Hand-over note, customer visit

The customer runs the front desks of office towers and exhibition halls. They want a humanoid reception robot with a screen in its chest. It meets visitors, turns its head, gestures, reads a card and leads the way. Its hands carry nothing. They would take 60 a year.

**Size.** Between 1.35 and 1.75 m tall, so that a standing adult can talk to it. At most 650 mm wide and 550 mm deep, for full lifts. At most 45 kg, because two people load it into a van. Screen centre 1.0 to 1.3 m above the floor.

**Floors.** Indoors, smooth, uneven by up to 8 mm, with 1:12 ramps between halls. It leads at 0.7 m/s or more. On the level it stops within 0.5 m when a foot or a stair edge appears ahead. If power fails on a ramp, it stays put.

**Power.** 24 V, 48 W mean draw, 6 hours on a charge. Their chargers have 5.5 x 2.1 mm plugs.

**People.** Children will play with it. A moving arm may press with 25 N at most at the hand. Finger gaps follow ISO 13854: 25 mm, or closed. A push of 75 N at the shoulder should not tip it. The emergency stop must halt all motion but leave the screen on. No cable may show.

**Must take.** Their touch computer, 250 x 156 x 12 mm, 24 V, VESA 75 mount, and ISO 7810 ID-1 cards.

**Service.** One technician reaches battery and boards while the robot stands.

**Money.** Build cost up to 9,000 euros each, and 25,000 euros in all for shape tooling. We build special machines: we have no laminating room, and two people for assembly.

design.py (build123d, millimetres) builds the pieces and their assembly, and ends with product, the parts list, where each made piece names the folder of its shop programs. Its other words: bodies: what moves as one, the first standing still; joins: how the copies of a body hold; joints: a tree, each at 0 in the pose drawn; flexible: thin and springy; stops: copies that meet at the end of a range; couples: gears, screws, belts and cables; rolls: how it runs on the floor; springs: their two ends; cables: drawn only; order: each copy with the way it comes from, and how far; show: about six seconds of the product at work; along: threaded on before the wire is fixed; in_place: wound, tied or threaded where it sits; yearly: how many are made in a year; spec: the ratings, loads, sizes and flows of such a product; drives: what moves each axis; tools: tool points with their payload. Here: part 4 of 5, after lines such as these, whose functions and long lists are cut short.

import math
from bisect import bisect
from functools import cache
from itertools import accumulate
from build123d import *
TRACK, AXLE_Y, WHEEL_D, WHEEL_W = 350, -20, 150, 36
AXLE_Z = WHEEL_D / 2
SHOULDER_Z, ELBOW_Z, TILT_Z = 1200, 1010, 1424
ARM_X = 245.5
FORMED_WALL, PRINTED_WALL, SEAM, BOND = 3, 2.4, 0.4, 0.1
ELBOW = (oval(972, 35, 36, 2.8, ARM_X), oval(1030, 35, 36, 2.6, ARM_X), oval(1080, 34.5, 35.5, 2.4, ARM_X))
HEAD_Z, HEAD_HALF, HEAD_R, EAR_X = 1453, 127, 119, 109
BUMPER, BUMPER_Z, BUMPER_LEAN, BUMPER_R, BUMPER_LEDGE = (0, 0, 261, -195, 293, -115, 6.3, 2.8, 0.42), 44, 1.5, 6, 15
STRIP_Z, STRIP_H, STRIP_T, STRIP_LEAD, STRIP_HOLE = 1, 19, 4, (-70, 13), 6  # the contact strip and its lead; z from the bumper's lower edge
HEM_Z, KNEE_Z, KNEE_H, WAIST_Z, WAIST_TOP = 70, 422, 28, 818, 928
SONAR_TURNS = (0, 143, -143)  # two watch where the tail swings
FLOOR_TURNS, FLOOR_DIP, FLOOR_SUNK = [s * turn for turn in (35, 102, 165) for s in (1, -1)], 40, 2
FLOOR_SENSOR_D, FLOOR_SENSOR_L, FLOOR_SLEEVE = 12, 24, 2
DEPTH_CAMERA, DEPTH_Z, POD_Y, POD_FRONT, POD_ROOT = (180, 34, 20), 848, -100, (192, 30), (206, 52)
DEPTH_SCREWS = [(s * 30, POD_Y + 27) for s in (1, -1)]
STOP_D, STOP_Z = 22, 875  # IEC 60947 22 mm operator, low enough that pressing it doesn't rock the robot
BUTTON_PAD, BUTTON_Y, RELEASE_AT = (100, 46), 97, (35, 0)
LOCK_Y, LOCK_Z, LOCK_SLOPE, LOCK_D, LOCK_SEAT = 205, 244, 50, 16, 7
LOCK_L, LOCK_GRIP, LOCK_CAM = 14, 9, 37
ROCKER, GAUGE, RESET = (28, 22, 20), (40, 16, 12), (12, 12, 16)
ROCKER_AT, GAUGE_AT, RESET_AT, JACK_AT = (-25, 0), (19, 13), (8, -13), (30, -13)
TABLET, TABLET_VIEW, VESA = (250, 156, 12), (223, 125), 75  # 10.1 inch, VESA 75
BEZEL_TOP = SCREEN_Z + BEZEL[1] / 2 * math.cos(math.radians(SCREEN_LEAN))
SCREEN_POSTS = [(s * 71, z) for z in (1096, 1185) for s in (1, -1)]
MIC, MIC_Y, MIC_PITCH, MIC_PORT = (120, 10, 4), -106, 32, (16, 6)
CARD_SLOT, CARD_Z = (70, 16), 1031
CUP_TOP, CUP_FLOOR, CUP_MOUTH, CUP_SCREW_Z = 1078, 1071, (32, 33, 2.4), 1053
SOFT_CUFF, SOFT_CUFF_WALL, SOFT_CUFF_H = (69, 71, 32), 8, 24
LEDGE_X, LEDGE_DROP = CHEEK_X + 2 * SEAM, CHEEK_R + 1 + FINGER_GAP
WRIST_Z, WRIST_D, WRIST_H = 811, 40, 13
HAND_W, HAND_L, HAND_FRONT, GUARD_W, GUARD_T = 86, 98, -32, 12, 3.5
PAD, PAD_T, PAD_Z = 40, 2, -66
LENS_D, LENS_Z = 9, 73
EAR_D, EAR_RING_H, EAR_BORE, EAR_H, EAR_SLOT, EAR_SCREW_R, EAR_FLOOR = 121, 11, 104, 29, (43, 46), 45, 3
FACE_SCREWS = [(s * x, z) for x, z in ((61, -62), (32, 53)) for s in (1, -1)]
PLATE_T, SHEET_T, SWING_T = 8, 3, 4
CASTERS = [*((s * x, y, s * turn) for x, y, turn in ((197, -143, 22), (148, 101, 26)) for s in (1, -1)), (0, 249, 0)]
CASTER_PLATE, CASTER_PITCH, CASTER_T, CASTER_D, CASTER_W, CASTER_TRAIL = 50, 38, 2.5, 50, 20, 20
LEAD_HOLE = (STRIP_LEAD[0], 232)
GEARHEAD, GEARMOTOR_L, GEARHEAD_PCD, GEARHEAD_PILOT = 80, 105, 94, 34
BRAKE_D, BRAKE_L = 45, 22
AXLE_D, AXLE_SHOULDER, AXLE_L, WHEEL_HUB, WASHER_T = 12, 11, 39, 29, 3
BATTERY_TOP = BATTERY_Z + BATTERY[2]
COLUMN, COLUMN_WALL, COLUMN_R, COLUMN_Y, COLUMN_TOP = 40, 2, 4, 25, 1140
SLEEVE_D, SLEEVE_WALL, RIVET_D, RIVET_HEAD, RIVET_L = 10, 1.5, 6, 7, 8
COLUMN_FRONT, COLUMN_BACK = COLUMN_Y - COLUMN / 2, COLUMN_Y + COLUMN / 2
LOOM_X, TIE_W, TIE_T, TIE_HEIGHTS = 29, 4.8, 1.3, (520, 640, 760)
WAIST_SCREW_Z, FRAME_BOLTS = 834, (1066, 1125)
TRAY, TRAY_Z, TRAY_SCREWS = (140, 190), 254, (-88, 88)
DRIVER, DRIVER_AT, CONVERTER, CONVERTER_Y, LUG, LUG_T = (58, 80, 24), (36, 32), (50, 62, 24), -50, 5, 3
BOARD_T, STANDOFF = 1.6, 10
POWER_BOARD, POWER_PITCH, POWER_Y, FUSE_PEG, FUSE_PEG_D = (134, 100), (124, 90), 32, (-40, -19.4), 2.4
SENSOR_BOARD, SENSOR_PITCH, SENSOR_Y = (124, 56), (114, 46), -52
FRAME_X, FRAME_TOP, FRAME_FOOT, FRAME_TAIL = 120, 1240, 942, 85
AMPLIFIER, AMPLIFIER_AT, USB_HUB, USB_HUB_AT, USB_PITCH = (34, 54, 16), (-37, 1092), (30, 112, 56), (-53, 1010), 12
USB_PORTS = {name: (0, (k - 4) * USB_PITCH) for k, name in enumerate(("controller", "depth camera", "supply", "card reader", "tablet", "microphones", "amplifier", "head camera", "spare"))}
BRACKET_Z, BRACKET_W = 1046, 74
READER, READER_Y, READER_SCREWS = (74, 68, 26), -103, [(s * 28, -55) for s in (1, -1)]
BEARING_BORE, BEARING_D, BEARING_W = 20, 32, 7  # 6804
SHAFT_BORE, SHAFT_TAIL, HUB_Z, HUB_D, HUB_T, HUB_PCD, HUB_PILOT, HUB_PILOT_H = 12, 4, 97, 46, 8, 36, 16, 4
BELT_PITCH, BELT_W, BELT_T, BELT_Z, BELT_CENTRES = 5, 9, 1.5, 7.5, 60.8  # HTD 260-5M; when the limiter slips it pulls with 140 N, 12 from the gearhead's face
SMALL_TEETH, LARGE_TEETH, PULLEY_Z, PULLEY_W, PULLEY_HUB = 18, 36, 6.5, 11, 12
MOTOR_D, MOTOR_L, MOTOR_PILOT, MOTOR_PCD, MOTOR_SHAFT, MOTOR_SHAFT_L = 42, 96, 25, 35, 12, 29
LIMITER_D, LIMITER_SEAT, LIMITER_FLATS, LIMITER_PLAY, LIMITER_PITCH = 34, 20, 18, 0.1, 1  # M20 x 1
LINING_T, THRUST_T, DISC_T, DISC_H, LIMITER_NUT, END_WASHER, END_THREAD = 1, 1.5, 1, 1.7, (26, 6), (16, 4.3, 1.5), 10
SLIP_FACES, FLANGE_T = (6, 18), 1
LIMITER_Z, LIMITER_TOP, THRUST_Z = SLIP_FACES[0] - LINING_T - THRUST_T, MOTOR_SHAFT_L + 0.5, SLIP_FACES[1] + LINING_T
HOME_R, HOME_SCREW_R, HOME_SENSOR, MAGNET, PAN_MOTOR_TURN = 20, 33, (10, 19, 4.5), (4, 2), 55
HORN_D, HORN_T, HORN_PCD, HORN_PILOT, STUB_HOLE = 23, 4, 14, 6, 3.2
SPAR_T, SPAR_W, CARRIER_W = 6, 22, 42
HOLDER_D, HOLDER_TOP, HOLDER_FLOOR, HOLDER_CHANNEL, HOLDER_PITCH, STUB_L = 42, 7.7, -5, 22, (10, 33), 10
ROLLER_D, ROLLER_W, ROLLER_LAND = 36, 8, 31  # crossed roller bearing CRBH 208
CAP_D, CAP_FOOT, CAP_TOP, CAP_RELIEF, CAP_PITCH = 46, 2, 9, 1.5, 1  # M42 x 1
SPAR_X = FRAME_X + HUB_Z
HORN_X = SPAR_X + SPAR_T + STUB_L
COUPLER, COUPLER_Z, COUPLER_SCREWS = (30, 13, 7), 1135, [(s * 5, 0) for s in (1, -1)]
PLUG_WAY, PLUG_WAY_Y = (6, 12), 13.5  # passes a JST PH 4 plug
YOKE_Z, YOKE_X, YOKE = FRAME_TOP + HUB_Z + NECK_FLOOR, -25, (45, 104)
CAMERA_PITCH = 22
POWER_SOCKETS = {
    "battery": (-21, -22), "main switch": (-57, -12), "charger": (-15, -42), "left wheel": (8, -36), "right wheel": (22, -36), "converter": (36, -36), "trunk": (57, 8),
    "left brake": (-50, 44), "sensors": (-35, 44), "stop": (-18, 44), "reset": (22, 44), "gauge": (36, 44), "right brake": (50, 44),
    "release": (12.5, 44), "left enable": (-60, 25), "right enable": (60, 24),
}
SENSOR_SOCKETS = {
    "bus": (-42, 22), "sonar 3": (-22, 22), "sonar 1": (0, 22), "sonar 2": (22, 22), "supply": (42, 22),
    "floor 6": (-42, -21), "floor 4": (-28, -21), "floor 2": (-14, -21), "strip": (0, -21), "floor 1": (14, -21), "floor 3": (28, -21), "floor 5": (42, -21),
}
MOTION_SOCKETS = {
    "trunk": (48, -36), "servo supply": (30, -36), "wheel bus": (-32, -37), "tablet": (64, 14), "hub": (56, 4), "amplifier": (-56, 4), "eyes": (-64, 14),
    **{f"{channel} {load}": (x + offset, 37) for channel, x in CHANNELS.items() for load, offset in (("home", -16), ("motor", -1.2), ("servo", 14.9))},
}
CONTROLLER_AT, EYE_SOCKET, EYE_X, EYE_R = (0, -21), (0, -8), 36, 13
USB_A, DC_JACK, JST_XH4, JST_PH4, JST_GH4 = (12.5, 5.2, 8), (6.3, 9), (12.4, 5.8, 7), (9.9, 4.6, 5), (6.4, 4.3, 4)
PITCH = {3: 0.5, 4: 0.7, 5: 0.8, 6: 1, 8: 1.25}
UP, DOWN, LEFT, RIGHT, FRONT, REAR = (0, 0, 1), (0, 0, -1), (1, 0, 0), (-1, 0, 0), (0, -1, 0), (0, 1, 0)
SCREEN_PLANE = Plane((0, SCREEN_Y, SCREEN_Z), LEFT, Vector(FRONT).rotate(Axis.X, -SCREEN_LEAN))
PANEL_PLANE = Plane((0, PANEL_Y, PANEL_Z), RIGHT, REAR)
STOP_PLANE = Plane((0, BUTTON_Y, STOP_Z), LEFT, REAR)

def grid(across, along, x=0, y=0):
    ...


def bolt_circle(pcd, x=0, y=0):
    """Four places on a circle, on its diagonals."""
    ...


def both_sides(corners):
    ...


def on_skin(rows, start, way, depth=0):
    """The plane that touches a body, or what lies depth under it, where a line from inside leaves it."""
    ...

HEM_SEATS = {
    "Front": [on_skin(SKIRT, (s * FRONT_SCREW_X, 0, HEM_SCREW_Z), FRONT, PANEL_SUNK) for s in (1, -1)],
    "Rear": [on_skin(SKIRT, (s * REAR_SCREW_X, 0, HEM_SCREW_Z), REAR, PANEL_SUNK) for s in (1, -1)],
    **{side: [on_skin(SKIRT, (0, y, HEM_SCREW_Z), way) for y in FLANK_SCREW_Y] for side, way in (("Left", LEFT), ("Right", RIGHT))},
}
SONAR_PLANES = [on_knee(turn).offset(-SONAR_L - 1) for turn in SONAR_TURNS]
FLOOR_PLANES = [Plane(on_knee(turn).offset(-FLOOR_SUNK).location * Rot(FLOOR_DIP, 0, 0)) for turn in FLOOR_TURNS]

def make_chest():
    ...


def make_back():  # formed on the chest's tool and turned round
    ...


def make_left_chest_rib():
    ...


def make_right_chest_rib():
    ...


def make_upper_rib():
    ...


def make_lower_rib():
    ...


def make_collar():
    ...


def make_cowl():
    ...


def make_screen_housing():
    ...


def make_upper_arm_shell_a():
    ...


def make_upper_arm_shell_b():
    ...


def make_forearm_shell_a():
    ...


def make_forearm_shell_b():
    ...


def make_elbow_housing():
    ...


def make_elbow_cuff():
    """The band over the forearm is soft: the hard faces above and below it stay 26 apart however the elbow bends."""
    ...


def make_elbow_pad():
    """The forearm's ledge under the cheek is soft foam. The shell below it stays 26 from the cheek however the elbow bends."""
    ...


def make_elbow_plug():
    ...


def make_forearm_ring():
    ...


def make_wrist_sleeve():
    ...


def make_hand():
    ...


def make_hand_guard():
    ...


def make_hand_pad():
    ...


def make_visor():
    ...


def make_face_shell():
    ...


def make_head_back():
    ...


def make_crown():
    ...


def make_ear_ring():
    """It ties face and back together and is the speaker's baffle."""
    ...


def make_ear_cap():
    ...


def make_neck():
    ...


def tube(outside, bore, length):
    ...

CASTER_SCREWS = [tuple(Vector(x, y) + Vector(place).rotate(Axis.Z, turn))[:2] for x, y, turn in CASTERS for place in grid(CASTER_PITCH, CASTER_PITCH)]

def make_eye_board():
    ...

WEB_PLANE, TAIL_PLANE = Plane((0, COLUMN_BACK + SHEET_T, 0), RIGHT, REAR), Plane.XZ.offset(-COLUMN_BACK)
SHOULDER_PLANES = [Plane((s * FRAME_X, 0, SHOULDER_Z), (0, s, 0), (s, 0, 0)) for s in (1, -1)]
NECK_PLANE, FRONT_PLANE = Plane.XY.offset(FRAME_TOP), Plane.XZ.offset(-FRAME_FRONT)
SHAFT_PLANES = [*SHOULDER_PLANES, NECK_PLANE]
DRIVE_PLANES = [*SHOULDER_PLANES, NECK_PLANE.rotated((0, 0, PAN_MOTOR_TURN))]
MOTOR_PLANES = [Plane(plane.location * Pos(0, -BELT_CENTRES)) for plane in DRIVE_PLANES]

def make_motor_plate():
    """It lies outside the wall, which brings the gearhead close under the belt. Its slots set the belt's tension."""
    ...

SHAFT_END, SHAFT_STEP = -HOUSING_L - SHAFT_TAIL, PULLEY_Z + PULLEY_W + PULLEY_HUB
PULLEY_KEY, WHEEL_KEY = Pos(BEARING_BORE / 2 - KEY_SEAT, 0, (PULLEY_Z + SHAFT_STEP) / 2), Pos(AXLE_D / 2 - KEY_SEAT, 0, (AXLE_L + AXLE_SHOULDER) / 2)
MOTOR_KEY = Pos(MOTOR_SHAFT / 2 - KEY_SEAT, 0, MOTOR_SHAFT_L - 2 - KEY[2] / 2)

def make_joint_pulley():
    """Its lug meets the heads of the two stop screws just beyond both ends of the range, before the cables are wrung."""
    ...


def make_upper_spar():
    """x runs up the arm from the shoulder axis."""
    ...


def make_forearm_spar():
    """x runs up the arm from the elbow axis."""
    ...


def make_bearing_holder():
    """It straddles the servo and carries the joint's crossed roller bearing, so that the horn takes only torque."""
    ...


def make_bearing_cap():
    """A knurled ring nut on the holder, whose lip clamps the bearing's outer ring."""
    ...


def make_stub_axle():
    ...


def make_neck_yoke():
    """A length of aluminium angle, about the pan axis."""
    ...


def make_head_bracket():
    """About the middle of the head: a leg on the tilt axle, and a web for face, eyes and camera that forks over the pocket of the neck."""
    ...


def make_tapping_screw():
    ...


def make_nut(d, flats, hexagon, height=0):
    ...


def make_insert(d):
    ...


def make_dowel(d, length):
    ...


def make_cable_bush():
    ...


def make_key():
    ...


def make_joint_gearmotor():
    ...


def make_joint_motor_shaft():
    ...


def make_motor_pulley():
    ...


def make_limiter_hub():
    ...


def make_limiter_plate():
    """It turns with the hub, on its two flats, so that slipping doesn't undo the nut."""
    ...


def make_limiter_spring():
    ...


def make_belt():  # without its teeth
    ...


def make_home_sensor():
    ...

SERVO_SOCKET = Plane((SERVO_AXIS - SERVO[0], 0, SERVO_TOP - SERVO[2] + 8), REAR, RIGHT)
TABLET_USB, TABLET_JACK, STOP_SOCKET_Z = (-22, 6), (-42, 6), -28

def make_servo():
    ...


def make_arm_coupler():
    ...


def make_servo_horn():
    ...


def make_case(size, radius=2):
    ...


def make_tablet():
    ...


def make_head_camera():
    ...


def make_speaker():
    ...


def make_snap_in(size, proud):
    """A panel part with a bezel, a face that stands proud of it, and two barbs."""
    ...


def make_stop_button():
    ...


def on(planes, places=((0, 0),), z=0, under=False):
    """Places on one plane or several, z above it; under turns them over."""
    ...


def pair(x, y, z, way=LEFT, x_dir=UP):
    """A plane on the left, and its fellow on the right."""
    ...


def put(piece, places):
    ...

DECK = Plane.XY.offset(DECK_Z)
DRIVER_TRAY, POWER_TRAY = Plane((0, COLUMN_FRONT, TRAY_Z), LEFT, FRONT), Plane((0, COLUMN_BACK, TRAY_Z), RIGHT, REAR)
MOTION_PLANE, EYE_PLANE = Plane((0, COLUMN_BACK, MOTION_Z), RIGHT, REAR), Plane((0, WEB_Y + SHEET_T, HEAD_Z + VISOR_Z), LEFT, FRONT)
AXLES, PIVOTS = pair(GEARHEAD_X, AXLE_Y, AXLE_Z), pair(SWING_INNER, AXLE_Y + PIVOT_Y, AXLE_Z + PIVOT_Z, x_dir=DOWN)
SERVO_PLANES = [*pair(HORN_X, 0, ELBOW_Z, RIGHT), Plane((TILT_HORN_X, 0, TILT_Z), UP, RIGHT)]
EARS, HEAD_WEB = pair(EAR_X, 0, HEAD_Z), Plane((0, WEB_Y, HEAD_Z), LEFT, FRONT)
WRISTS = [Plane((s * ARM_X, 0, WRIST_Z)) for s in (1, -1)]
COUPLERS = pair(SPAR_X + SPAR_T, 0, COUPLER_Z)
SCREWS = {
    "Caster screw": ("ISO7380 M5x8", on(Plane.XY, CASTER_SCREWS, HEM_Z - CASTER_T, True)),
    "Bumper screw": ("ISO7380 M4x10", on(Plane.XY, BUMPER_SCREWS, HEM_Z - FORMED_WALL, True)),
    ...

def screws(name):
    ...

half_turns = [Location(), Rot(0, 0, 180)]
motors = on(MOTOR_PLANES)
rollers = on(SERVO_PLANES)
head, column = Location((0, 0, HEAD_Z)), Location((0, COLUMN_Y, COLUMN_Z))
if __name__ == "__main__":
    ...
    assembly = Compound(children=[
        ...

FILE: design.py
        *put(make_joint_pulley(), on(SHAFT_PLANES)),  # Joint pulley
        *put(make_dowel(*MAGNET), on(SHAFT_PLANES, [(0, -HOME_R)], PULLEY_Z)),  # Home magnet
        *put(make_key(), [place * PULLEY_KEY for place in on(SHAFT_PLANES)]),  # Pulley key
        *put(make_cable_bush(), on(SHAFT_PLANES, z=HUB_Z + HUB_PILOT_H) + on(SHAFT_PLANES, z=SHAFT_END, under=True)),  # Cable bush
        *put(make_cable_bush(), on(DECK, [LEAD_HOLE])),  # Deck bush
        *put(make_home_sensor(), on(DRIVE_PLANES, [(0, -HOME_SCREW_R)])),  # Home sensor
        *put(make_joint_gearmotor(), motors),  # Joint gearmotor
        *put(make_joint_motor_shaft(), motors),  # Joint motor shaft
        *put(make_motor_plate(), on(MOTOR_PLANES, z=SHEET_T)),  # Motor plate
        *put(make_key(), [place * MOTOR_KEY for place in motors]),  # Motor key
        *put(make_motor_pulley(), on(MOTOR_PLANES)),  # Motor pulley
        *put(make_limiter_hub(), motors),  # Limiter hub
        *put(tube(LIMITER_D, LIMITER_SEAT + LIMITER_PLAY, LINING_T), [place * Pos(0, 0, z - LINING_T) for place in motors for z in (SLIP_FACES[0], THRUST_Z)]),  # Limiter lining
        *put(make_limiter_plate(), on(MOTOR_PLANES, z=THRUST_Z)),  # Limiter plate
        *put(make_limiter_spring(), on(MOTOR_PLANES, z=THRUST_Z + THRUST_T)),  # Limiter spring
        *put(make_nut(LIMITER_SEAT, *LIMITER_NUT), on(MOTOR_PLANES, z=THRUST_Z + THRUST_T + DISC_H)),  # Limiter nut
        *put(tube(*END_WASHER), on(MOTOR_PLANES, z=LIMITER_TOP)),  # Limiter washer
        *put(make_belt(), on(DRIVE_PLANES, z=BELT_Z)),  # Belt
        *put(make_cowl(), half_turns),  # Cowl
        Location() * make_collar(),  # Collar-1
        Location() * make_chest(),  # Chest-1
        Location() * make_left_chest_rib(),  # Left chest rib-1
        Location() * make_right_chest_rib(),  # Right chest rib-1
        Location() * make_screen_housing(),  # Screen housing-1
        *put(make_insert(4), on(FRONT_PLANE, SCREEN_POSTS, under=True)),  # Screen insert
        Location(SCREEN_PLANE) * make_tablet(),  # Tablet-1
        Location((0, MIC_Y, BEZEL_TOP - PRINTED_WALL - MIC[2])) * make_case(MIC, 0.5),  # Microphone array-1
        Rot(0, 0, 180) * make_back(),  # Back-1
        Location() * make_upper_rib(),  # Upper rib-1
        Location() * make_lower_rib(),  # Lower rib-1
        Location(STOP_PLANE) * make_stop_button(),  # Stop button-1
        *put(make_nut(STOP_D, 27, 5), on(STOP_PLANE, z=-FORMED_WALL, under=True)),  # Stop button nut
        *put(make_snap_in(RESET, 3), on(STOP_PLANE, [RELEASE_AT])),  # Release button
        *put(make_upper_spar(), on(pair(SPAR_X, 0, SHOULDER_Z))),  # Upper spar
        *put(make_arm_coupler(), on(COUPLERS)),  # Arm coupler
        *put(make_upper_arm_shell_a(), half_turns),  # Upper arm shell A
        *put(make_upper_arm_shell_b(), half_turns),  # Upper arm shell B
        *put(make_elbow_housing(), half_turns),  # Elbow housing
        *put(make_elbow_cuff(), [turn * Pos(ARM_X, 0, CUP_FLOOR - SOFT_CUFF_H) for turn in half_turns]),  # Elbow cuff
        *put(make_elbow_pad(), [turn * Pos(ARM_X, 0, ELBOW_Z - LEDGE_DROP) for turn in half_turns]),  # Elbow pad
        *put(make_elbow_plug(), half_turns),  # Elbow plug
        *put(make_stub_axle(), on(SERVO_PLANES)),  # Stub axle
        *put(make_bearing_holder(), on(SERVO_PLANES)),  # Bearing holder
        *put(make_bearing_cap(), on(SERVO_PLANES)),  # Bearing cap
        *put(tube(ROLLER_D, 27.05, ROLLER_W), rollers),  # Roller outer ring
        *put(tube(26.95, BEARING_BORE, ROLLER_W), rollers),  # Roller inner ring
        *put(make_servo(), on(SERVO_PLANES)),  # Servo
        *put(make_servo_horn(), on(SERVO_PLANES)),  # Servo horn
        *put(make_forearm_spar(), on([Plane((s * ARM_X - SPAR_T / 2, 0, ELBOW_Z), UP, LEFT) for s in (1, -1)])),  # Forearm spar
        *put(make_forearm_shell_a(), half_turns),  # Forearm shell A
        *put(make_forearm_shell_b(), half_turns),  # Forearm shell B
        *put(make_forearm_ring(), half_turns),  # Forearm ring
        *put(make_wrist_sleeve(), half_turns),  # Wrist sleeve
        *put(make_hand(), on(WRISTS)),  # Hand
        *put(make_hand_guard(), on(WRISTS, both_sides([((HAND_W - GUARD_W) / 2, 0)]))),  # Hand guard
        *put(make_hand_pad(), on(pair(ARM_X, HAND_FRONT + PAD_T, WRIST_Z + PAD_Z, FRONT))),  # Hand pad
        Location() * make_neck(),  # Neck-1
        Location((0, 0, YOKE_Z)) * make_neck_yoke(),  # Neck yoke-1
        head * make_head_bracket(),  # Head bracket-1
        Location(EYE_PLANE.offset(STANDOFF)) * make_eye_board(),  # Eye board-1
        *put(make_head_camera(), on(HEAD_WEB, [(0, LENS_Z)])),  # Head camera
        head * make_face_shell(),  # Face shell-1
        *put(make_insert(3), on(HEAD_WEB, FACE_SCREWS, under=True)),  # Face insert
        head * make_visor(),  # Visor-1
        head * make_crown(),  # Crown-1
        head * make_head_back(),  # Head back-1
        *put(make_ear_ring(), on(EARS)),  # Ear ring
        *put(make_speaker(), on(EARS, z=EAR_FLOOR)),  # Speaker
        *put(make_tapping_screw(), on(EARS, bolt_circle(2 * EAR_SCREW_R), EAR_FLOOR)),  # Ear screw
        *put(make_ear_cap(), on(EARS)),  # Ear cap
        *screws("Caster screw"),  # Caster screw
        *screws("Bumper screw"),  # Bumper screw
        *screws("Pivot block screw"),  # Pivot block screw
        *screws("Gearhead screw"),  # Gearhead screw
        *screws("Wheel screw"),  # Wheel screw
        *screws("Spring screw"),  # Spring screw
        *screws("Bridge screw"),  # Bridge screw
        *screws("Foot bolt"),  # Foot bolt
        *screws("Strap screw"),  # Strap screw
        *screws("Tray screw"),  # Tray screw
        *screws("Module screw"),  # Module screw
        *screws("Board screw"),  # Board screw
        *screws("Block screw"),  # Block screw
        *screws("Skirt screw"),  # Skirt screw
        *screws("Hip screw"),  # Hip screw
        *screws("Knee screw"),  # Knee screw
        *screws("Cam screw"),  # Cam screw
        *screws("Hub screw"),  # Hub screw
        *screws("Depth camera screw"),  # Depth camera screw
        *screws("Frame bolt"),  # Frame bolt
        *screws("Housing screw"),  # Housing screw
        *screws("Stop screw"),  # Stop screw
        *screws("Motor screw"),  # Motor screw
        *screws("Tension screw"),  # Tension screw
        *screws("Home sensor screw"),  # Home sensor screw
        *screws("Limiter screw"),  # Limiter screw
        *screws("Shaft set screw"),  # Shaft set screw
        *screws("Reader screw"),  # Reader screw
        *screws("Cowl screw"),  # Cowl screw
        *screws("Collar screw"),  # Collar screw
        *screws("Chest screw"),  # Chest screw
        *screws("Tablet screw"),  # Tablet screw
        *screws("Screen screw"),  # Screen screw
        *screws("Back screw"),  # Back screw
        *screws("Spar screw"),  # Spar screw
        *screws("Coupler screw"),  # Coupler screw
        *screws("Upper arm screw"),  # Upper arm screw
        *screws("Elbow housing screw"),  # Elbow housing screw
        *screws("Elbow screw"),  # Elbow screw
        *screws("Plug screw"),  # Plug screw
        *screws("Servo screw"),  # Servo screw
        *screws("Holder screw"),  # Holder screw
        *screws("Forearm screw"),  # Forearm screw
        *screws("Hand screw"),  # Hand screw
        *screws("Yoke screw"),  # Yoke screw
        *screws("Tilt screw"),  # Tilt screw
        *screws("Head camera screw"),  # Head camera screw
        *screws("Face screw"),  # Face screw
    ])


# ======== Harness
# Leads end in the middle of their sockets, and their plugs are left out
# Each two-pin plug of the power board is labelled and keyed to its own socket
# Those that pass a shaft's 11 bore go through ready-made, far plug first: servo JST PH 4 (9.8 x 4.5), then eyes PH 3, camera GH 4 and speakers PH 2.
# Tablet and microphones have loops, and are plugged in with the screen held 150 away. The buttons in the waist are plugged in from above.

BEND, WIRE, NECK_LANE, NECK_ENTRY, NECK_EXIT, TILT_LOOP_X = 3.5, 1.4, 3.2, 1175, TILT_Z - 42, 32  # the bends' radius is in diameters
DRIVER_Y, DRIVER_SIDE = COLUMN_FRONT - SHEET_T - DRIVER[2] / 2, DRIVER_AT[0] + DRIVER[0] / 2
DRIVER_HIGH = TRAY_Z + DRIVER_AT[1] + DRIVER[1] / 2
HOME_X, HOME_Z, CHEEK_LANE = FRAME_X + HOME_SENSOR[2] / 2, SHOULDER_Z - HOME_SCREW_R, (SPAR_X + 3.5, -13.5)
SERVO_END, SERVO_PLUG = SERVO_SOCKET.origin.X + JST_PH4[2], -SERVO_SOCKET.origin.Z


def cable(d, *stops, finish="black rubber"):
    """A lead in straight runs and bends through its corners. A body's name among them carries the corners that follow."""
    body, corners, through = "body", [], []
    for stop in stops:
        if isinstance(stop, str):
            body = stop
        else:
            corners.append((body, Vector(stop)))
    ways = [(b - a).normalized() for (_, a), (_, b) in zip(corners, corners[1:])]
    for (body, corner), a, b in zip(corners, ways[:1] + ways, ways + ways[-1:]):
        run = BEND * d * math.tan(math.radians(a.get_angle(b)) / 2)
        ends = ((corner - a * run, a), (corner + b * run, b)) if run > 0.5 else ((corner, b),)
        through += [[body, [round(v, 2) for v in place], [round(v, 3) for v in way]] for place, way in ends]
    return {"d": d, "finish": finish, "through": through}


def twin(*stops):
    """The red and the black lead of a part with two terminals."""
    return [cable(WIRE, *(stop if isinstance(stop, str) else Vector(stop) + Vector(1, 1, 1) * s * 0.36 * WIRE for stop in stops), finish=f"{colour} rubber") for s, colour in ((1, "red"), (-1, "black"))]


def plug(plane, place, rise):
    """A lead's end on a face, and its first corner above it."""
    return [plane.from_local_coords((*place, z)) for z in (0, rise)]


def power(name, rise):
    return plug(Plane(POWER_TRAY.location * Pos(0, POWER_Y, STANDOFF + BOARD_T)), POWER_SOCKETS[name], rise)


def motion(name, rise):
    return plug(MOTION_PLANE.offset(STANDOFF + BOARD_T), MOTION_SOCKETS[name], rise)


def sensors(name, rise):
    return plug(Plane(DRIVER_TRAY.location * Pos(0, SENSOR_Y, STANDOFF + BOARD_T)), SENSOR_SOCKETS[name], rise)


def hub_port(name, rise):
    return plug(Plane(TAIL_PLANE.location * Pos(*USB_HUB_AT, USB_HUB[2] - USB_A[2])), USB_PORTS[name], rise)


def amplifier_port(x, z, rise):
    return plug(Plane(WEB_PLANE.location * Pos(*AMPLIFIER_AT, AMPLIFIER[2])), (x, z), rise)


def tablet_port(place):
    return plug(SCREEN_PLANE.offset(USB_A[2] - TABLET[2]), place, -54)[::-1]


def sonar_port(k):
    return plug(SONAR_PLANES[k - 1].offset(-5), (0, 0), -14)[::-1]


def floor_port(k):
    return plug(FLOOR_PLANES[k - 1].offset(JST_GH4[2] - FLOOR_SENSOR_L), (0, 0), -18)[::-1]


def behind_panel(place, depth):
    """Down behind the battery, to the back of a part in the switch panel."""
    end, corner = plug(PANEL_PLANE.offset(-depth), place, -16)
    return [(corner.X, corner.Y, BATTERY_TOP + 8), corner, end]


def up_column(side, y):
    """Power runs up the right of the column and signals up its left, between the spokes of knee and waist."""
    return [(side * LOOM_X, COLUMN_Y + y, z) for z in (KNEE_Z - 24, WAIST_SCREW_Z + 24)]


def up_neck(turn, y, top):
    """Through the pan shaft, where it twists, and across the tilt axis, where it bends."""
    lane = Vector(NECK_LANE, 0).rotate(Axis.Z, turn)
    return [(lane.X, lane.Y, NECK_ENTRY), "neck", (lane.X, lane.Y, NECK_EXIT), (TILT_LOOP_X, y, NECK_EXIT), "head", (TILT_LOOP_X, y, top)]


def side_cables(k, side):
    def at(*places):
        return [((3 - 2 * k) * x, y, z) for x, y, z in places]

    lane, mouth = SPAR_X + SPAR_T + COUPLER[2] / 2, COUPLER[0] / 2 - JST_PH4[2]
    return [
        # Supply and enable input of the wheel driver, its motor's phases and Hall sensors, and the brake
        cable(5, *power(f"{side} wheel", 36), *at((88, 92, 250), (88, DRIVER_Y, 305), (DRIVER_SIDE, DRIVER_Y, 305)), finish="red rubber"),
        *twin(*power(f"{side} enable", 18), *at((76, 72, 320), (76, DRIVER_Y, 320), (DRIVER_SIDE, DRIVER_Y, 320))),
        cable(6, *at((DRIVER_SIDE, DRIVER_Y, 262), (88, DRIVER_Y, 262), (88, DRIVER_Y, 215), (82, 25, 190)), f"{side} swing arm", *at((78, 25, 160), (75, AXLE_Y, 135), (75, AXLE_Y, 113))),
        *twin(*power(f"{side} brake", 30), *at((98, 70, 240), (98, 50, 112)), f"{side} swing arm", *at((30, 40, 112), (30, AXLE_Y, 112), (30, AXLE_Y, AXLE_Z + BRAKE_D / 2))),
        # Floor sensors, and the sonar behind
        cable(3, *sensors(f"floor {k}", 56), *at((12, -58, 330), (12, -30, 380), (12, -30, 450)), *floor_port(k), finish="grey rubber"),
        cable(3, *sensors(f"floor {k + 2}", 56), *at((30, -56, 330), (66, -16, 396), (66, -16, 450)), *floor_port(k + 2), finish="grey rubber"),
        cable(3, *sensors(f"floor {k + 4}", 56), *at((62, -56, 330), (62, 26, 366), (48, 26, 396), (48, 26, 450)), *floor_port(k + 4), finish="grey rubber"),
        cable(3, *sensors(f"sonar {k + 1}", 42), *at((52, -40, 378), (52, 57, 378)), *sonar_port(k + 1), finish="grey rubber"),
        # Shoulder motor with its encoder, and the home sensor
        cable(4.5, *motion(f"{side} motor", 24), *at((40, 72, 1178), (29, 0, 1178), (29, 0, 1155))),
        cable(2.5, *motion(f"{side} home", 17), *at((60, 73, 1075), (HOME_X, 60, 1130), (HOME_X, 60, HOME_Z), (HOME_X, HOME_SENSOR[0] / 2, HOME_Z)), finish="grey rubber"),
        # Elbow servo: one lead through the shoulder shaft to the coupler, and a second down the cheek and in a loop round the bearing holder
        cable(
            3, *motion(f"{side} servo", 20), *at((56, 70, SHOULDER_Z), (56, 0, SHOULDER_Z)),
            f"{side} upper arm", *at((240, 0, SHOULDER_Z), (240, 0, 1180), (lane, 0, 1164), (lane, 0, COUPLER_Z + mouth)),
        ),
        cable(
            3, f"{side} upper arm", *at((lane, 0, COUPLER_Z - mouth), (lane, 0, 1108), (lane, -PLUG_WAY_Y, 1090), (*CHEEK_LANE, CUP_TOP - 6), (*CHEEK_LANE, ELBOW_Z + 27), (232, -22.5, 1024)),
            f"{side} forearm", *at((233, -26, 1008), (233, -20, 950), (HORN_X + SERVO_PLUG, -20, 945), (HORN_X + SERVO_PLUG, 0, 962), (HORN_X + SERVO_PLUG, 0, ELBOW_Z + SERVO_END)),
        ),
    ]


STRIP_END, STOP_PLUG_Y = on_skin(((0, *BUMPER[1:]), (HEM_Z, *BUMPER[1:])), (STRIP_LEAD[0], 0, BUMPER_Z + STRIP_LEAD[1]), REAR).origin, BUTTON_Y + STOP_SOCKET_Z
CABLES = [
    # Battery, main switch, charge socket, reset button, charge gauge, converter
    cable(7, *power("battery", 78), (-POWER_SOCKETS["battery"][0], 135, BATTERY_TOP), finish="red rubber"),
    cable(7, *power("main switch", 62), (25, 238, 180), (25, 238, 137), finish="red rubber"),
    cable(4, *power("charger", 60), *behind_panel(JACK_AT, 13), finish="red rubber"),
    *twin(*power("reset", 36), *behind_panel(RESET_AT, RESET[2])),
    *twin(*power("gauge", 36), *behind_panel(GAUGE_AT, GAUGE[2])),
    cable(5, *power("converter", 42), (-20, 98, 207), (-20, 72, 207), finish="red rubber"),
    # Sensor board: its supply with the weld and alive lines, the end of the wheel bus, front sonar, contact strip
    cable(4, *power("sensors", 22), (78, 78, 336), (78, -34, 325), *sensors("supply", 28)[::-1]),
    cable(3, *sensors("bus", 28), (-42, -35, 345), (-42, DRIVER_Y, 345), (-42, DRIVER_Y, DRIVER_HIGH), finish="grey rubber"),
    cable(3, *sensors("sonar 1", 42), *sonar_port(1), finish="grey rubber"),
    *twin(*sensors("strip", 68), (-106, -74, 195), (-106, 120, 175), (*LEAD_HOLE, 136), (*LEAD_HOLE, STRIP_END.Z), STRIP_END),
    # Up the column: drive and logic rails, servo rail, the stop button's four cores, brake release, wheel bus with its link
    cable(7, *power("trunk", 34), (-42, 76, 362), *up_column(-1, 6), (-44, 82, 912), *motion("trunk", 33)[::-1], finish="red rubber"),
    cable(5, (-31, 62, 195), (-78, 62, 195), (-78, 19, 225), (-29, 19, 290), *up_column(-1, -6), (-30, 84, 922), *motion("servo supply", 29)[::-1], finish="yellow rubber"),
    cable(4, *power("stop", 22), (14, 72, 368), *up_column(1, 8), (22, 52, 872), (22, 48, 914), (0, STOP_PLUG_Y, 914), (0, STOP_PLUG_Y, STOP_Z - 1 + STOP_D / 2 - JST_XH4[2])),
    *twin(*power("release", 18), (-8, 58, 362), (36, 52, 362), (36, 17, 370), (36, 17, 420), (LOOM_X, 17, 460), up_column(1, -8)[1], (40, 30, STOP_Z), *plug(STOP_PLANE.offset(-RESET[2]), RELEASE_AT, -12)[::-1]),
    cable(3, (22, DRIVER_Y, DRIVER_HIGH), (22, DRIVER_Y, 365), *up_column(1, 0), (32, 78, 920), *motion("wheel bus", 21)[::-1], finish="grey rubber"),
    cable(3, *both_sides(((13, DRIVER_Y, DRIVER_HIGH), (13, DRIVER_Y, DRIVER_HIGH + 18))), finish="grey rubber"),
    *side_cables(1, "left"),
    *side_cables(2, "right"),
    # Supplies of tablet, hub and amplifier
    cable(3.5, *motion("tablet", 30), (-54, 88, 1050), (-62, 80, 1168), (-50, -40, 1168), (-90, -52, 1168), (-90, -52, 1112), (-42, -52, 1112), (-42, -52, 1150), *tablet_port(TABLET_JACK), finish="red rubber"),
    cable(3, *motion("hub", 28), (-98, 78, 997), (-98, -55, 986), *hub_port("supply", 52)[::-1], finish="red rubber"),
    cable(3, *motion("amplifier", 28), *amplifier_port(-12, -22, 21)[::-1], finish="red rubber"),
    # USB: tablet, controller, amplifier, depth camera, card reader, microphones, head camera
    cable(3.5, *hub_port("tablet", 84), (-53, -87, 1112), (45, -87, 1112), (45, -94, 1151), *tablet_port(TABLET_USB)),
    cable(3.5, *hub_port("controller", 58), (-40, -61, 925), (-40, 58, 925), (0, 58, 925), (0, 58, 950)),
    cable(3.5, *hub_port("amplifier", 58), (-104, -61, 1034), (-104, 56, 1068), (-40, 56, 1088), (-AMPLIFIER_AT[0] - AMPLIFIER[0] / 2, 56, 1088)),
    cable(4, *hub_port("depth camera", 74), (-53, -70, 915), (0, -28, 890), (0, -28, DEPTH_Z), (0, -65, DEPTH_Z)),
    cable(3.5, *hub_port("card reader", 58), (-20, -61, 998), (-20, -12, 998), (-20, -12, CARD_Z), (-20, -35, CARD_Z)),
    cable(3, *hub_port("microphones", 74), (-56, -77, 1200), (40, -77, 1200), (40, -108, 1200), (-40, -108, 1200), (-40, -108, 1237.5)),
    cable(3.5, *hub_port("head camera", 56), (-53, -59, 1069), (-53, -33, 1075), (-53, -33, 1100), (-20, -42, NECK_ENTRY), *up_neck(216, -3, HEAD_Z + 35), (0, -42, HEAD_Z + 35), (0, -65, HEAD_Z + 35), (0, -65, HEAD_Z + 68)),
    # Head: pan motor with its encoder, home sensor, tilt servo, eyes, speakers
    cable(4.5, *motion("head motor", 24), (1, 64, 1110), (1, 64, 1149), (1, -35, 1149), (34, -35, 1149)),
    cable(2.5, *motion("head home", 17), (-28, 70, 1140), (-28, 70, 1206), (-26, -77, 1206), (-26, -77, 1242.3), DRIVE_PLANES[2].from_local_coords((-5, -30, 2.3)), finish="grey rubber"),
    cable(3, *motion("head servo", 20), (-16, 58, 1130), (-8, 58, NECK_ENTRY), (NECK_LANE, 0, NECK_ENTRY), "neck", (NECK_LANE, 0, YOKE_Z + SPAR_T), (NECK_LANE, 0, TILT_Z + SERVO_END)),
    cable(3, *motion("eyes", 30), (54, 88, 1050), (14, 66, NECK_ENTRY), *up_neck(288, -8, HEAD_Z + 26), (8, -45, HEAD_Z + 26), (0, -88, HEAD_Z + 26), *plug(EYE_PLANE.offset(STANDOFF + BOARD_T), EYE_SOCKET, 19)[::-1]),
    *twin(*amplifier_port(6, 20, 14), (20, 66, 1160), (8, 50, NECK_ENTRY), *up_neck(72, 3, HEAD_Z), (93, 3, HEAD_Z)),
    *twin(*amplifier_port(12, 20, 14), (16, 62, 1160), (2, 50, NECK_ENTRY), *up_neck(144, 8, HEAD_Z + 13), (-60, 8, HEAD_Z + 13), (-75, 3, HEAD_Z), (-93, 3, HEAD_Z)),
]


# ======== Product


def nos(name, *numbers):
    return [f"{name}-{n}" for n in numbers]


def lot(name, count, k=1):
    """The k-th set of count copies."""
    return nos(name, *range(count * (k - 1) + 1, count * k + 1))


def each(k, *names):
    return [f"{name}-{k}" for name in names]


def step(copies, way=None, travel=60):
    return {"put": [copies] if isinstance(copies, str) else copies, **({"from": list(way), "travel": travel} if way else {})}


def steered(copies, *moves):
    return {**step(copies), "path": [list(move) for move in moves]}


def group(name, *steps):
    return {"group": name, "steps": list(steps)}


def made(material, finish, *names, **more):
    return {name: {"folder": name.lower().replace(" ", "_"), "material": material, "finish": finish, **more} for name in names}


def bought(name, finish, grams, material="steel", **more):
    return {"bought": name, "finish": finish, "material": material, "grams": grams, **more}


def female(d, starts, way, depth, pitch=None):
    return [{"male": False, "d": d, "pitch": pitch or PITCH[d], "from": list(Vector(*p)), "to": list(Vector(*p) + Vector(way) * depth)} for p in starts]


def male(d, pitch, length, top=0):
    return [{"male": True, "d": d, "pitch": pitch, "from": [0, 0, top], "to": [0, 0, top - length]}]


def hinge(name, parent, child, at, axis, span=None, **more):
    return {"name": name, "type": "hinge", "on": parent, "moves": child, "at": list(at), "axis": list(axis), **({"range": span} if span else {}), **more}


def bearing(k, kind="Bearing"):
    return each(k, f"{kind} outer ring", f"{kind} inner ring")


def caster_steps(k):
    """Each screw comes from below and is steered sideways past the fork."""
    sides = [math.copysign(CASTER_W / 2, x - CASTERS[k - 1][0]) for x, _ in CASTER_SCREWS[4 * k - 4 : 4 * k]]
    return [
        step(each(k, "Caster plate", "Caster fork", "Caster wheel"), DOWN),
        *(steered(screw, (0, 0, -9), (side, 0, 0), (0, 0, -HEM_Z)) for screw, side in zip(lot("Caster screw", 4, k), sides)),
    ]


def wheel_drive_steps(k, side):
    out = AXLES[k - 1].z_dir
    return [
        group(f"{side} pivot", step(f"Pivot block-{k}"), step(f"Pivot bush-{2 * k - 1}", out), step(f"Pivot bush-{2 * k}", -out)),
        group(
            f"{side} wheel drive", step(f"{side.title()} swing arm-1"), steered(each(k, "Wheel gearmotor", "Wheel shaft"), out * -130), step(lot("Gearhead screw", 4, k), out),
            step(f"Wheel key-{k}", UP), step(f"Wheel-{k}", out), step(f"Wheel washer-{k}", out), step(f"Wheel screw-{k}", out),
            step(f"@{side} pivot", UP), step(f"Pivot pin-{k}", -out, 150), step(f"Pivot clip-{k}", UP, 120), step(f"Spring-{k}", UP, 120),
        ),
        step(f"@{side} wheel drive", DOWN, 160), step(lot("Pivot block screw", 2, k), UP, 90),
        step(f"Spring post-{k}", DOWN, 90), step(f"Spring screw-{k}", UP, 90),
    ]


def seated(name, seats, first=1):
    """Screws or inserts that each go in square to the skin."""
    return [step(f"{name}-{k}", seat.z_dir) for k, seat in enumerate(seats, first)]


def limiter_stack(k):
    inner, outer = lot("Limiter lining", 2, k)
    return [inner, f"Motor pulley-{k}", outer, *each(k, "Limiter plate", "Limiter spring", "Limiter nut")]

def belt_drive_steps(k, joint):
    plane, through_window = DRIVE_PLANES[k - 1], (0, -200, 0)
    out, keyway = plane.z_dir, SHAFT_PLANES[k - 1].x_dir
    housing_way = [out * -30] if out.Z else [out * -64, (0, 0, -20)]
    return [
        group(f"{joint} bearings", step(f"Bearing housing-{k}"), step(bearing(k + 3), -out)),
        steered(f"@{joint} bearings", *housing_way, through_window),
        *(step(lot(name, 2, k), out) for name in ("Housing screw", "Stop screw")),
        step(f"Home sensor-{k}", out), step(f"Home sensor screw-{k}", out),
        group(
            f"{joint} shaft", step(f"Hollow shaft-{k}"), step(f"Pulley key-{k}", keyway), step(f"Joint pulley-{k}", -out, 90), step(f"Shaft set screw-{k}", keyway),
            step(f"Home magnet-{k}", -out), step(f"Shaft spacer-{k}", -out), step(bearing(k), -out), step(f"Cable bush-{k}", out), step(f"Cable bush-{k + 3}", -out),
        ),
        step(f"@{joint} shaft", out, 80),
        {"put": [f"Circlip-{k}"], "in_place": "opened"},
        group(f"{joint} limiter", step(f"Limiter hub-{k}"), *(step(copy, out) for copy in limiter_stack(k))),
        group(
            f"{joint} gearmotor", step(each(k, "Joint gearmotor", "Joint motor shaft")), step(f"Motor plate-{k}", out), step(lot("Motor screw", 4, k), out),
            step(f"Motor key-{k}", plane.x_dir), step(f"@{joint} limiter", out), step(f"Limiter washer-{k}", out), step(f"Limiter screw-{k}", out),
        ),
        step(f"@{joint} gearmotor", out, 210),
        step(lot("Tension screw", 4, k), out),
        {"put": [f"Belt-{k}"], "in_place": "wound"},  # an endless belt, slipped over the hub and both pulleys with the motor slid in
    ]


def servo_joint_steps(k, way):
    horn = SERVO_PLANES[k - 1].z_dir
    return [
        group(f"stub {k}", step(f"Stub axle-{k}"), step(bearing(k, "Roller"), -horn)),
        group(f"servo bearing {k}", step(f"Bearing holder-{k}"), step(f"@stub {k}", horn), step(f"Bearing cap-{k}", horn)),
        step(f"@servo bearing {k}", horn),
        step(lot("Holder screw", 4, k), -horn),
        steered(each(k, "Servo", "Servo horn"), horn * -20, Vector(way) * 80),
        step(lot("Servo screw", 4, k), -horn),
    ]


def hooked(shell, way):
    """A half of the upper arm is set into the elbow housing by its cuff and swung shut."""
    way = Vector(way)
    turn = {"at": list(way * ELBOW[-1][4] + Vector(0, 0, CUP_TOP)), "axis": list(Vector(UP).cross(way)), "angle": 30}
    return {**steered(shell, way * 2 + Vector(0, 0, 5), way * 100), "turn": turn}


def arm_steps(k, side):
    """The forearm's own lead is plugged into the servo before its shells close. It meets the shoulder's lead at the coupler, over which the upper arm closes last."""
    out, (a, b) = SHOULDER_PLANES[k - 1].z_dir, (FRONT, REAR)[:: 3 - 2 * k]
    return [
        step(f"Cowl-{k}", out, 120), step(lot("Cowl screw", 4, k), out, 150),
        step(f"Upper spar-{k}", out), step(lot("Spar screw", 4, k), out), step(f"Arm coupler-{k}", out), step(lot("Coupler screw", 2, k), out),
        group(f"{side} elbow", step(f"Elbow housing-{k}"), step(f"Elbow cuff-{k}", DOWN, 100)),
        steered(f"@{side} elbow", (0, 0, -100)), step(f"Elbow housing screw-{k}", -out, 30),
        group(
            f"{side} hand", step(f"Hand-{k}"), step(f"Hand guard-{2 * k - 1}", LEFT), step(f"Hand guard-{2 * k}", RIGHT), step(f"Hand pad-{k}", FRONT),
        ),
        group(
            f"{side} forearm", step(f"Forearm spar-{k}"), *servo_joint_steps(k, out),
            step(f"Forearm shell A-{k}", a), step(f"Forearm shell B-{k}", b), step(f"Forearm screw-{2 * k - 1}", FRONT), step(f"Forearm screw-{2 * k}", REAR), step(f"Elbow pad-{k}", -out),
            step(f"Forearm ring-{k}", DOWN, 160), step(f"Wrist sleeve-{k}", DOWN, 160), step(f"@{side} hand", DOWN), step(lot("Hand screw", 2, k), REAR),
        ),
        step(f"@{side} forearm", out, 100),
        step(lot("Elbow screw", 4, k), -out, 30), step(f"Elbow plug-{k}", -out, 30), step(f"Plug screw-{k}", -out, 30),
        *(hooked(f"Upper arm shell {half}-{k}", way) for half, way in (("A", a), ("B", b))),
        step(f"Upper arm screw-{2 * k - 1}", FRONT), step(f"Upper arm screw-{2 * k}", REAR),
    ]


def servo_side(k):
    return [*each(k, "Servo", "Bearing holder", "Bearing cap", "Roller outer ring"), *lot("Servo screw", 4, k), *lot("Holder screw", 4, k)]


def horn_side(k):
    return each(k, "Servo horn", "Stub axle", "Roller inner ring")


def shaft_side(k):
    return [*each(k, "Hollow shaft", "Shaft spacer", "Circlip", "Joint pulley", "Shaft set screw", "Home magnet", "Pulley key"), *nos("Bearing inner ring", k, k + 3), *nos("Cable bush", k, k + 3)]


SIDES, BELTED = ((1, "left"), (2, "right")), ((1, "left shoulder"), (2, "right shoulder"), (3, "head pan"))
CASTER_NOS = range(1, len(CASTERS) + 1)
WHITE, BLUE, GREY = "#f4f5f7 paint", "#1648b4 paint", "#7c8088 paint"
CASTER = "swivel caster, 50 mm rubber wheel, 40 kg, 50 x 50 plate"
WHEEL_MOTOR = "brushless gear motor 24 V 60 W 3000 rpm, 80 frame, 30:1 gearhead, Hall sensors, spring-applied brake 24 V 5 W 0.06 N m"
JOINT_MOTOR = "planetary gear motor 24 V 14 W 4000 rpm, 200:1, 3.2 N m, with quadrature encoder; 42 mm ball-bearing gearhead for 10 N m and 360 N radial at 12 mm, keyed 12 shaft"
LIMITER = "friction torque limiter 1 to 6 N m with flanged timing pulley HTD 5M, 18 teeth; 12 keyed bore, nitrided hub, disc spring, self-locking nut"
BUS_SERVO = "RS-485 bus servo 12 V 12 W, 350:1, 2.5 N m rated, absolute magnetic encoder, back-drivable steel gears, 40 x 20 x 40"
CROSSED_ROLLER = "crossed roller bearing CRBH 208, 20 x 36 x 8, sealed"
CAM_LOCK = "cam lock M16 with detent, nut and cranked cam"

product = {
    "name": "Humanoid reception robot with chest screen",
    "yearly": 60,
    "pieces": {
        **made("ABS", WHITE, "Left skirt", "Right skirt", "Skirt rear", "Thigh", "Chest", "Back"),
        **made("ABS", GREY, "Skirt front", "Pelvis"),
        **made("ABS", "#55555a paint", "Bumper"),
        **made("acrylic", "#0b0c12 plastic", "Visor"),
        **made("acrylic", "#7c8890 plastic", "Hand pad"),
        **made("PA12", WHITE, "Switch panel", "Hatch", "Hatch hinge", "Cowl", "Screen housing", "Upper arm shell A", "Upper arm shell B", "Forearm shell A", "Forearm shell B"),
        **made("PA12", WHITE, "Wrist sleeve", "Hand", "Neck", "Face shell", "Head back", "Ear cap"),
        **made("PA12", BLUE, "Collar", "Elbow housing", "Elbow plug", "Forearm ring", "Hand guard", "Crown", "Ear ring", "Knee band"),
        **made("PA12", GREY, "Waist"),
        **made("PA12", "white plastic", "Front block", "Left block", "Right block", "Rear block", "Upper rib", "Lower rib", "Left chest rib", "Right chest rib", "Seam tongue"),
        **made("mild steel S235", "black paint", "Base plate", "Bridge", "Column", "Column foot", "Column sleeve"),
        **made("mild steel S235", "zinc steel", "Left swing arm", "Right swing arm", "Shoulder frame", "Frame front", "Reader bracket", "Motor plate"),
        **made("free-cutting steel 11SMnPb30", "zinc steel", "Pivot pin", "Spring post"),
        **made("spring steel", "blackened steel", "Spring"),
        **made("aluminium 5052-H32", "aluminium", "Battery tray", "Battery strap", "Driver tray", "Power tray", "Head bracket"),
        **made("aluminium 6061-T6", "aluminium", "Pivot block", "Bearing housing", "Shaft spacer", "Neck yoke"),
        **made("aluminium 6061-T6", "aluminium", "Bearing holder", threads=male(HOLDER_D, CAP_PITCH, HOLDER_TOP, HOLDER_TOP)),
        **made("aluminium 6061-T6", "aluminium", "Bearing cap", threads=female(HOLDER_D, [(0, 0, CAP_FOOT)], UP, ROLLER_W - CAP_RELIEF - CAP_FOOT, CAP_PITCH)),
        **made("aluminium 7075-T6", "aluminium", "Hollow shaft", "Joint pulley", "Stub axle", "Upper spar", "Forearm spar"),
        **made("foam", "black foam", "Battery pad"),
        **made("foam", "#1648b4 foam", "Elbow cuff"),
        **made("foam", "#f4f5f7 foam", "Elbow pad"),
        **made("FR4", "green plastic", "Power board", "Sensor board", "Motion board", "Eye board"),
        "Caster plate": bought(CASTER, "zinc steel", 85),
        "Caster fork": bought(CASTER, "zinc steel", 55),
        "Caster wheel": bought(CASTER, "black plastic", 45, "PA6"),
        "Wheel gearmotor": bought(WHEEL_MOTOR, "black paint", 2200, threads=female(5, bolt_circle(GEARHEAD_PCD), DOWN, 12)),
        "Wheel shaft": bought(WHEEL_MOTOR, "steel", 60, threads=female(5, [(0, 0, AXLE_L)], DOWN, 12)),
        **{name: bought("parallel key DIN 6885 A 4x4x20", "steel", 2.4) for name in ("Wheel key", "Pulley key", "Motor key")},
        "Wheel": bought("drive wheel 150 x 36, rubber tyre on an aluminium centre, 12 keyed bore", "black plastic", 650, "aluminium"),
        "Wheel washer": bought("hardened washer DIN 6340, 6.4 x 17 x 3", "blackened steel", 4.6),
        "Pivot bush": bought("flanged plain bush 8 x 10 x 10, sintered bronze", "bronze", 3, "sintered bronze"),
        "Pivot clip": {"bought": "DIN6799 6", "flexible": True},
        "Battery": bought("lithium polymer battery 24 V 15 Ah with protection board and thermistor", "#2a4d9b plastic", 2800, "plastic"),
        "Wheel driver": bought("brushless motor driver 24 V 5 A, 10 A peak, RS-485, 24 V enable input", "black paint", 180, "aluminium"),
        "Converter": bought("DC/DC converter 24 V to 12 V 5 A, short-circuit proof", "aluminium", 140, "aluminium"),
        "USB hub": bought("flange-mount USB hub, 7 ports, 9 to 36 V supply, 112 x 56 x 30", "black paint", 220, "aluminium"),
        "Amplifier": bought("USB audio amplifier 24 V, 2 x 5 W", "black plastic", 45, "plastic"),
        "Main switch": bought("snap-in rocker switch 24 V 30 A, 28 x 22", "red plastic", 16, "PA6"),
        "Charge gauge": bought("snap-in charge gauge 24 V, 40 x 16", "black plastic", 12, "ABS"),
        "Reset button": bought("snap-in push button 24 V 1 A, 12 x 12", "black plastic", 4, "PA6"),
        "Release button": bought("snap-in push button 24 V 1 A, 12 x 12", "black plastic", 4, "PA6"),
        "Charge socket": {"bought": "JACK 5.5x2.1"},
        "Socket nut": {"bought": "ISO4035 M8x1"},
        "Stop button": bought("emergency stop button 22 mm, latching, two separate NC contacts 24 V 3 A on a 4-pin socket", "red plastic", 45, "PA6", threads=male(STOP_D, 1, 14)),
        "Stop button nut": bought("panel nut M22x1", "black plastic", 2, "PA6", threads=female(STOP_D, [(0, 0)], UP, 5, 1)),
        "Hatch pin": {"bought": "ISO2338 3x40"},
        "Lock barrel": bought(CAM_LOCK, "chrome", 15, "zinc", threads=male(LOCK_D, 1, LOCK_L)),
        "Lock plug": bought(CAM_LOCK, "chrome", 9, "zinc", threads=female(4, [(0, 0, -LOCK_L - BOND)], UP, 10)),
        "Lock cam": bought(CAM_LOCK, "zinc steel", 8),
        "Lock nut": bought("panel nut M16x1", "zinc steel", 3, threads=female(LOCK_D, [(0, 0)], UP, 3, 1)),
        "Sonar": bought("ultrasonic range sensor 5 V, twin 16 mm heads", "black plastic", 10, "plastic"),
        "Contact strip": bought("rubber contact strip switch 19 x 4, 24 V, made to length, with 8k2 end resistor", "#55555a rubber", 130, "rubber"),
        "Floor sensor": bought("time-of-flight area sensor 24 V 0.6 W, 12 barrel, 8 x 8 zones over 60 x 60 degrees, 2 m, 15 Hz, taught floor, NPN output", "black plastic", 6, "plastic"),
        "Depth camera": bought("USB depth camera 5 V 2.5 W, 180 mm bar", "black plastic", 170, "aluminium", threads=female(3, [(x, y - POD_Y - 1, DEPTH_CAMERA[2] / 2) for x, y in DEPTH_SCREWS], DOWN, 7)),
        "Card reader": bought("USB smart card reader 5 V, panel mount", "black plastic", 90, "plastic", threads=female(3, [(x, y, BRACKET_Z - CARD_Z) for x, y in READER_SCREWS], DOWN, 7)),
        "Tablet": bought("10.1 inch touch panel computer 24 V 12 W, VESA 75", "#14181c plastic", 720, "aluminium", threads=female(4, [(x, y, -TABLET[2]) for x, y in grid(VESA, VESA)], UP, 7)),
        "Microphone array": bought("USB four-microphone array 5 V", "black plastic", 10, "plastic"),
        "Head camera": bought("USB camera 2 megapixel 5 V", "black plastic", 15, "aluminium", threads=female(3, both_sides([(CAMERA_PITCH / 2, 0)]), UP, 7)),
        "Speaker": bought("loudspeaker 50 mm, 8 ohm 3 W", "black paint", 55),
        "Joint gearmotor": bought(JOINT_MOTOR, "steel", 540, threads=female(4, bolt_circle(MOTOR_PCD), DOWN, 9)),
        "Joint motor shaft": bought(JOINT_MOTOR, "steel", 43, threads=female(4, [(0, 0, MOTOR_SHAFT_L)], DOWN, END_THREAD)),
        "Motor pulley": bought(LIMITER, "steel", 25),
        "Limiter hub": bought(LIMITER, "blackened steel", 47, threads=male(LIMITER_SEAT, LIMITER_PITCH, LIMITER_TOP - THRUST_Z, LIMITER_TOP)),
        "Limiter lining": bought(LIMITER, "#6b5a45 plastic", 1, "phenolic laminate"),
        "Limiter plate": bought(LIMITER, "blackened steel", 9),
        "Limiter spring": bought(LIMITER, "blackened steel", 4.5, "spring steel"),
        "Limiter nut": bought(LIMITER, "blackened steel", 13, threads=female(LIMITER_SEAT, [(0, 0)], UP, LIMITER_NUT[1], LIMITER_PITCH)),
        "Limiter washer": bought("shaft end washer 4.3 x 16 x 1.5", "zinc steel", 2.2),
        "Belt": bought("timing belt HTD 260-5M-9, high-power grade", "black rubber", 8, "rubber"),
        "Circlip": bought("circlip DIN 471 20x1.2", "blackened steel", 1.5, "spring steel"),
        "Home sensor": bought("Hall switch 5 V in a flat flange case", "black plastic", 2, "plastic"),
        "Home magnet": {"bought": "MAGNET 4x2"},
        **{name: bought("barbed push-in cable grommet for a 12 mm hole", "black rubber", 0.6, "TPE") for name in ("Cable bush", "Deck bush")},
        "Cable tie": bought("cable tie 4.8 x 250", "black plastic", 1.5, "PA6", flexible=True),
        "Servo": bought(BUS_SERVO, "black paint", 78, "aluminium"),
        "Servo horn": bought(BUS_SERVO, "steel", 10, threads=female(3, bolt_circle(HORN_PCD), DOWN, HORN_T)),
        "Arm coupler": bought("in-line coupler, two JST PH 4 sockets, 2 A, screw mount", "white plastic", 3, "PA6"),
        "Bearing outer ring": {"bought": "BEARING 6804"},
        "Bearing inner ring": {"bought": "BEARING 6804"},
        "Roller outer ring": bought(CROSSED_ROLLER, "steel", 25),
        "Roller inner ring": bought(CROSSED_ROLLER, "steel", 15),
        "Rivet nut": bought("blind rivet nut M4, thin countersunk head, knurled", "zinc steel", 1.2, threads=female(4, [(0, 0, -3)], DOWN, RIVET_L - 3)),
        "Foot nut": {"bought": "ISO7040 M8"},
        "Frame nut": {"bought": "ISO7040 M6"},
        "Standoff": {"bought": "STANDOFF M3x10"},
        "Block washer": bought("heavy washer DIN 7349, 4.3 x 12 x 1.6", "zinc steel", 1.2),
        "Screen insert": {"bought": "INSERT M4x8"},
        **{f"{name} insert": {"bought": "INSERT M3x6"} for name in ("Skirt", "Knee", "Hip", "Face")},
        "Ear screw": {"bought": "TAPPING 2.9x9.5"},
        **{name: {"bought": size, "finish": "blackened steel"} for name, (size, _) in SCREWS.items()},
    },
    "bodies": {
        "body": ["Base plate-1"],
        **{f"caster fork {k}": [f"Caster fork-{k}"] for k in CASTER_NOS},
        **{f"caster wheel {k}": [f"Caster wheel-{k}"] for k in CASTER_NOS},
        **{f"{side} swing arm": [f"{side.title()} swing arm-1", *each(k, "Wheel gearmotor", "Pivot pin", "Pivot clip"), *lot("Gearhead screw", 4, k)] for k, side in SIDES},
        **{f"{side} wheel": each(k, "Wheel", "Wheel shaft", "Wheel key", "Wheel washer", "Wheel screw") for k, side in SIDES},
        **{f"{joint} motor": each(k, "Joint motor shaft", "Motor key", "Limiter hub", "Limiter washer", "Limiter screw") + limiter_stack(k) for k, joint in BELTED},
        **{
            f"{side} upper arm": [
                *each(k, "Upper spar", "Arm coupler", "Upper arm shell A", "Upper arm shell B", "Elbow housing", "Elbow cuff", "Elbow plug", "Plug screw", "Elbow housing screw"),
                *shaft_side(k), *horn_side(k), *lot("Spar screw", 4, k), *lot("Coupler screw", 2, k), *lot("Upper arm screw", 2, k), *lot("Elbow screw", 4, k),
            ]
            for k, side in SIDES
        },
        **{
            f"{side} forearm": [
                *each(k, "Forearm spar", "Forearm shell A", "Forearm shell B", "Elbow pad", "Forearm ring", "Wrist sleeve", "Hand", "Hand pad"),
                *servo_side(k), *lot("Forearm screw", 2, k), *lot("Hand guard", 2, k), *lot("Hand screw", 2, k),
            ]
            for k, side in SIDES
        },
        "neck": ["Neck yoke-1", "Neck-1", *shaft_side(3), *servo_side(3), *lot("Yoke screw", 4)],
        "head": [
            *each(1, "Head bracket", "Eye board", "Head camera", "Face shell", "Visor", "Crown", "Head back"), *horn_side(3), *lot("Tilt screw", 4), *lot("Standoff", 4, 3), *lot("Board screw", 4, 3),
            *lot("Head camera screw", 2), *lot("Face insert", 4), *lot("Face screw", 4), *lot("Ear ring", 2), *lot("Speaker", 2), *lot("Ear cap", 2), *lot("Ear screw", 8),
        ],
        "hatch": each(1, "Hatch", "Lock barrel", "Lock nut"),
        "lock": each(1, "Lock plug", "Lock cam", "Cam screw"),
    },
    "joins": [
        ["Column-1", "Column foot-1", "weld"],  # MIG fillet all round
        *([sleeve, "Column-1", "weld"] for sleeve in lot("Column sleeve", 2)),  # at both ends, ground flush
        ["Frame front-1", "Shoulder frame-1", "weld"],  # TIG stitches, in a jig
        *(
            [f"{a}-1", f"{b}-1", "glue"]
            for a, b in (
                ("Contact strip", "Bumper"), ("Switch panel", "Skirt rear"), ("Hatch hinge", "Skirt rear"), ("Hatch pin", "Hatch hinge"), ("Microphone array", "Screen housing"),
                ("Left chest rib", "Chest"), ("Right chest rib", "Chest"), ("Upper rib", "Back"), ("Lower rib", "Back"), ("Visor", "Face shell"), ("Crown", "Face shell"),
            )
        ),
        *([sensor, "Knee band-1", "glue"] for sensor in lot("Sonar", len(SONAR_TURNS)) + lot("Floor sensor", len(FLOOR_TURNS))),
        *([tongue, "Waist-1", "glue"] for tongue in lot("Seam tongue", 2)),
        *([f"{a}-{k}", f"{b}-{k}", "glue"] for a, b in (("Hand pad", "Hand"), ("Speaker", "Ear ring"), ("Elbow cuff", "Elbow housing"), ("Elbow pad", "Forearm shell A")) for k in (1, 2)),
        *([f"Hand guard-{k}", f"Hand-{(k + 1) // 2}", "glue"] for k in range(1, 5)),
        *([*each(k, "Home magnet", "Joint pulley"), "glue"] for k in range(1, 4)),
        *([f"Wheel screw-{k}", f"Wheel shaft-{k}", "glue"] for k in (1, 2)),  # medium thread locker, which every screw of the drives and joints gets
        *([pad, host, "glue"] for k, host in enumerate(each(1, "Battery strap", "Battery tray"), 1) for pad in lot("Battery pad", 3, k)),
        *([tie, "Column-1", "tie"] for tie in lot("Cable tie", 3)),
        *([bush, shaft, "press"] for bush, shaft in zip(lot("Cable bush", 6), 2 * lot("Hollow shaft", 3))),
        ["Deck bush-1", "Base plate-1", "press"],
        *([f"Ear cap-{k}", f"Ear ring-{k}", "snap"] for k in (1, 2)),
        *([unit, "Switch panel-1", "snap"] for unit in each(1, "Main switch", "Charge gauge", "Reset button")),
        ["Release button-1", "Waist-1", "snap"],
        *([f"Pivot bush-{k}", f"Pivot block-{(k + 1) // 2}", "press"] for k in range(1, 5)),
        *([nut, "Column-1", "crimp"] for nut in lot("Rivet nut", 6)),
        # The knurled inserts are melted in, and the standoffs clinch themselves
        *([insert, f"{side} block-1", "press"] for k, side in enumerate(HEM_SEATS, 1) for insert in lot("Skirt insert", 2, k)),
        *([insert, host, "press"] for insert, host in zip(lot("Hip insert", 8), 6 * ["Knee band-1"] + 2 * ["Waist-1"])),
        *([insert, host, "press"] for name, count, host in (("Screen insert", 4, "Screen housing-1"), ("Face insert", 4, "Face shell-1"), ("Knee insert", 2, "Knee band-1")) for insert in lot(name, count)),
        *([standoff, host, "press"] for k, host in enumerate(each(1, "Power tray", "Shoulder frame", "Head bracket", "Driver tray"), 1) for standoff in lot("Standoff", 4, k)),
        *([f"Bearing outer ring-{k + 3}", f"Bearing housing-{k}", "press"] for k in range(1, 4)),
        *([*each(k, "Bearing inner ring", "Hollow shaft"), "press"] for k in range(1, 4)),
        *([*each(k, "Roller inner ring", "Stub axle"), "press"] for k in range(1, 4)),
    ],
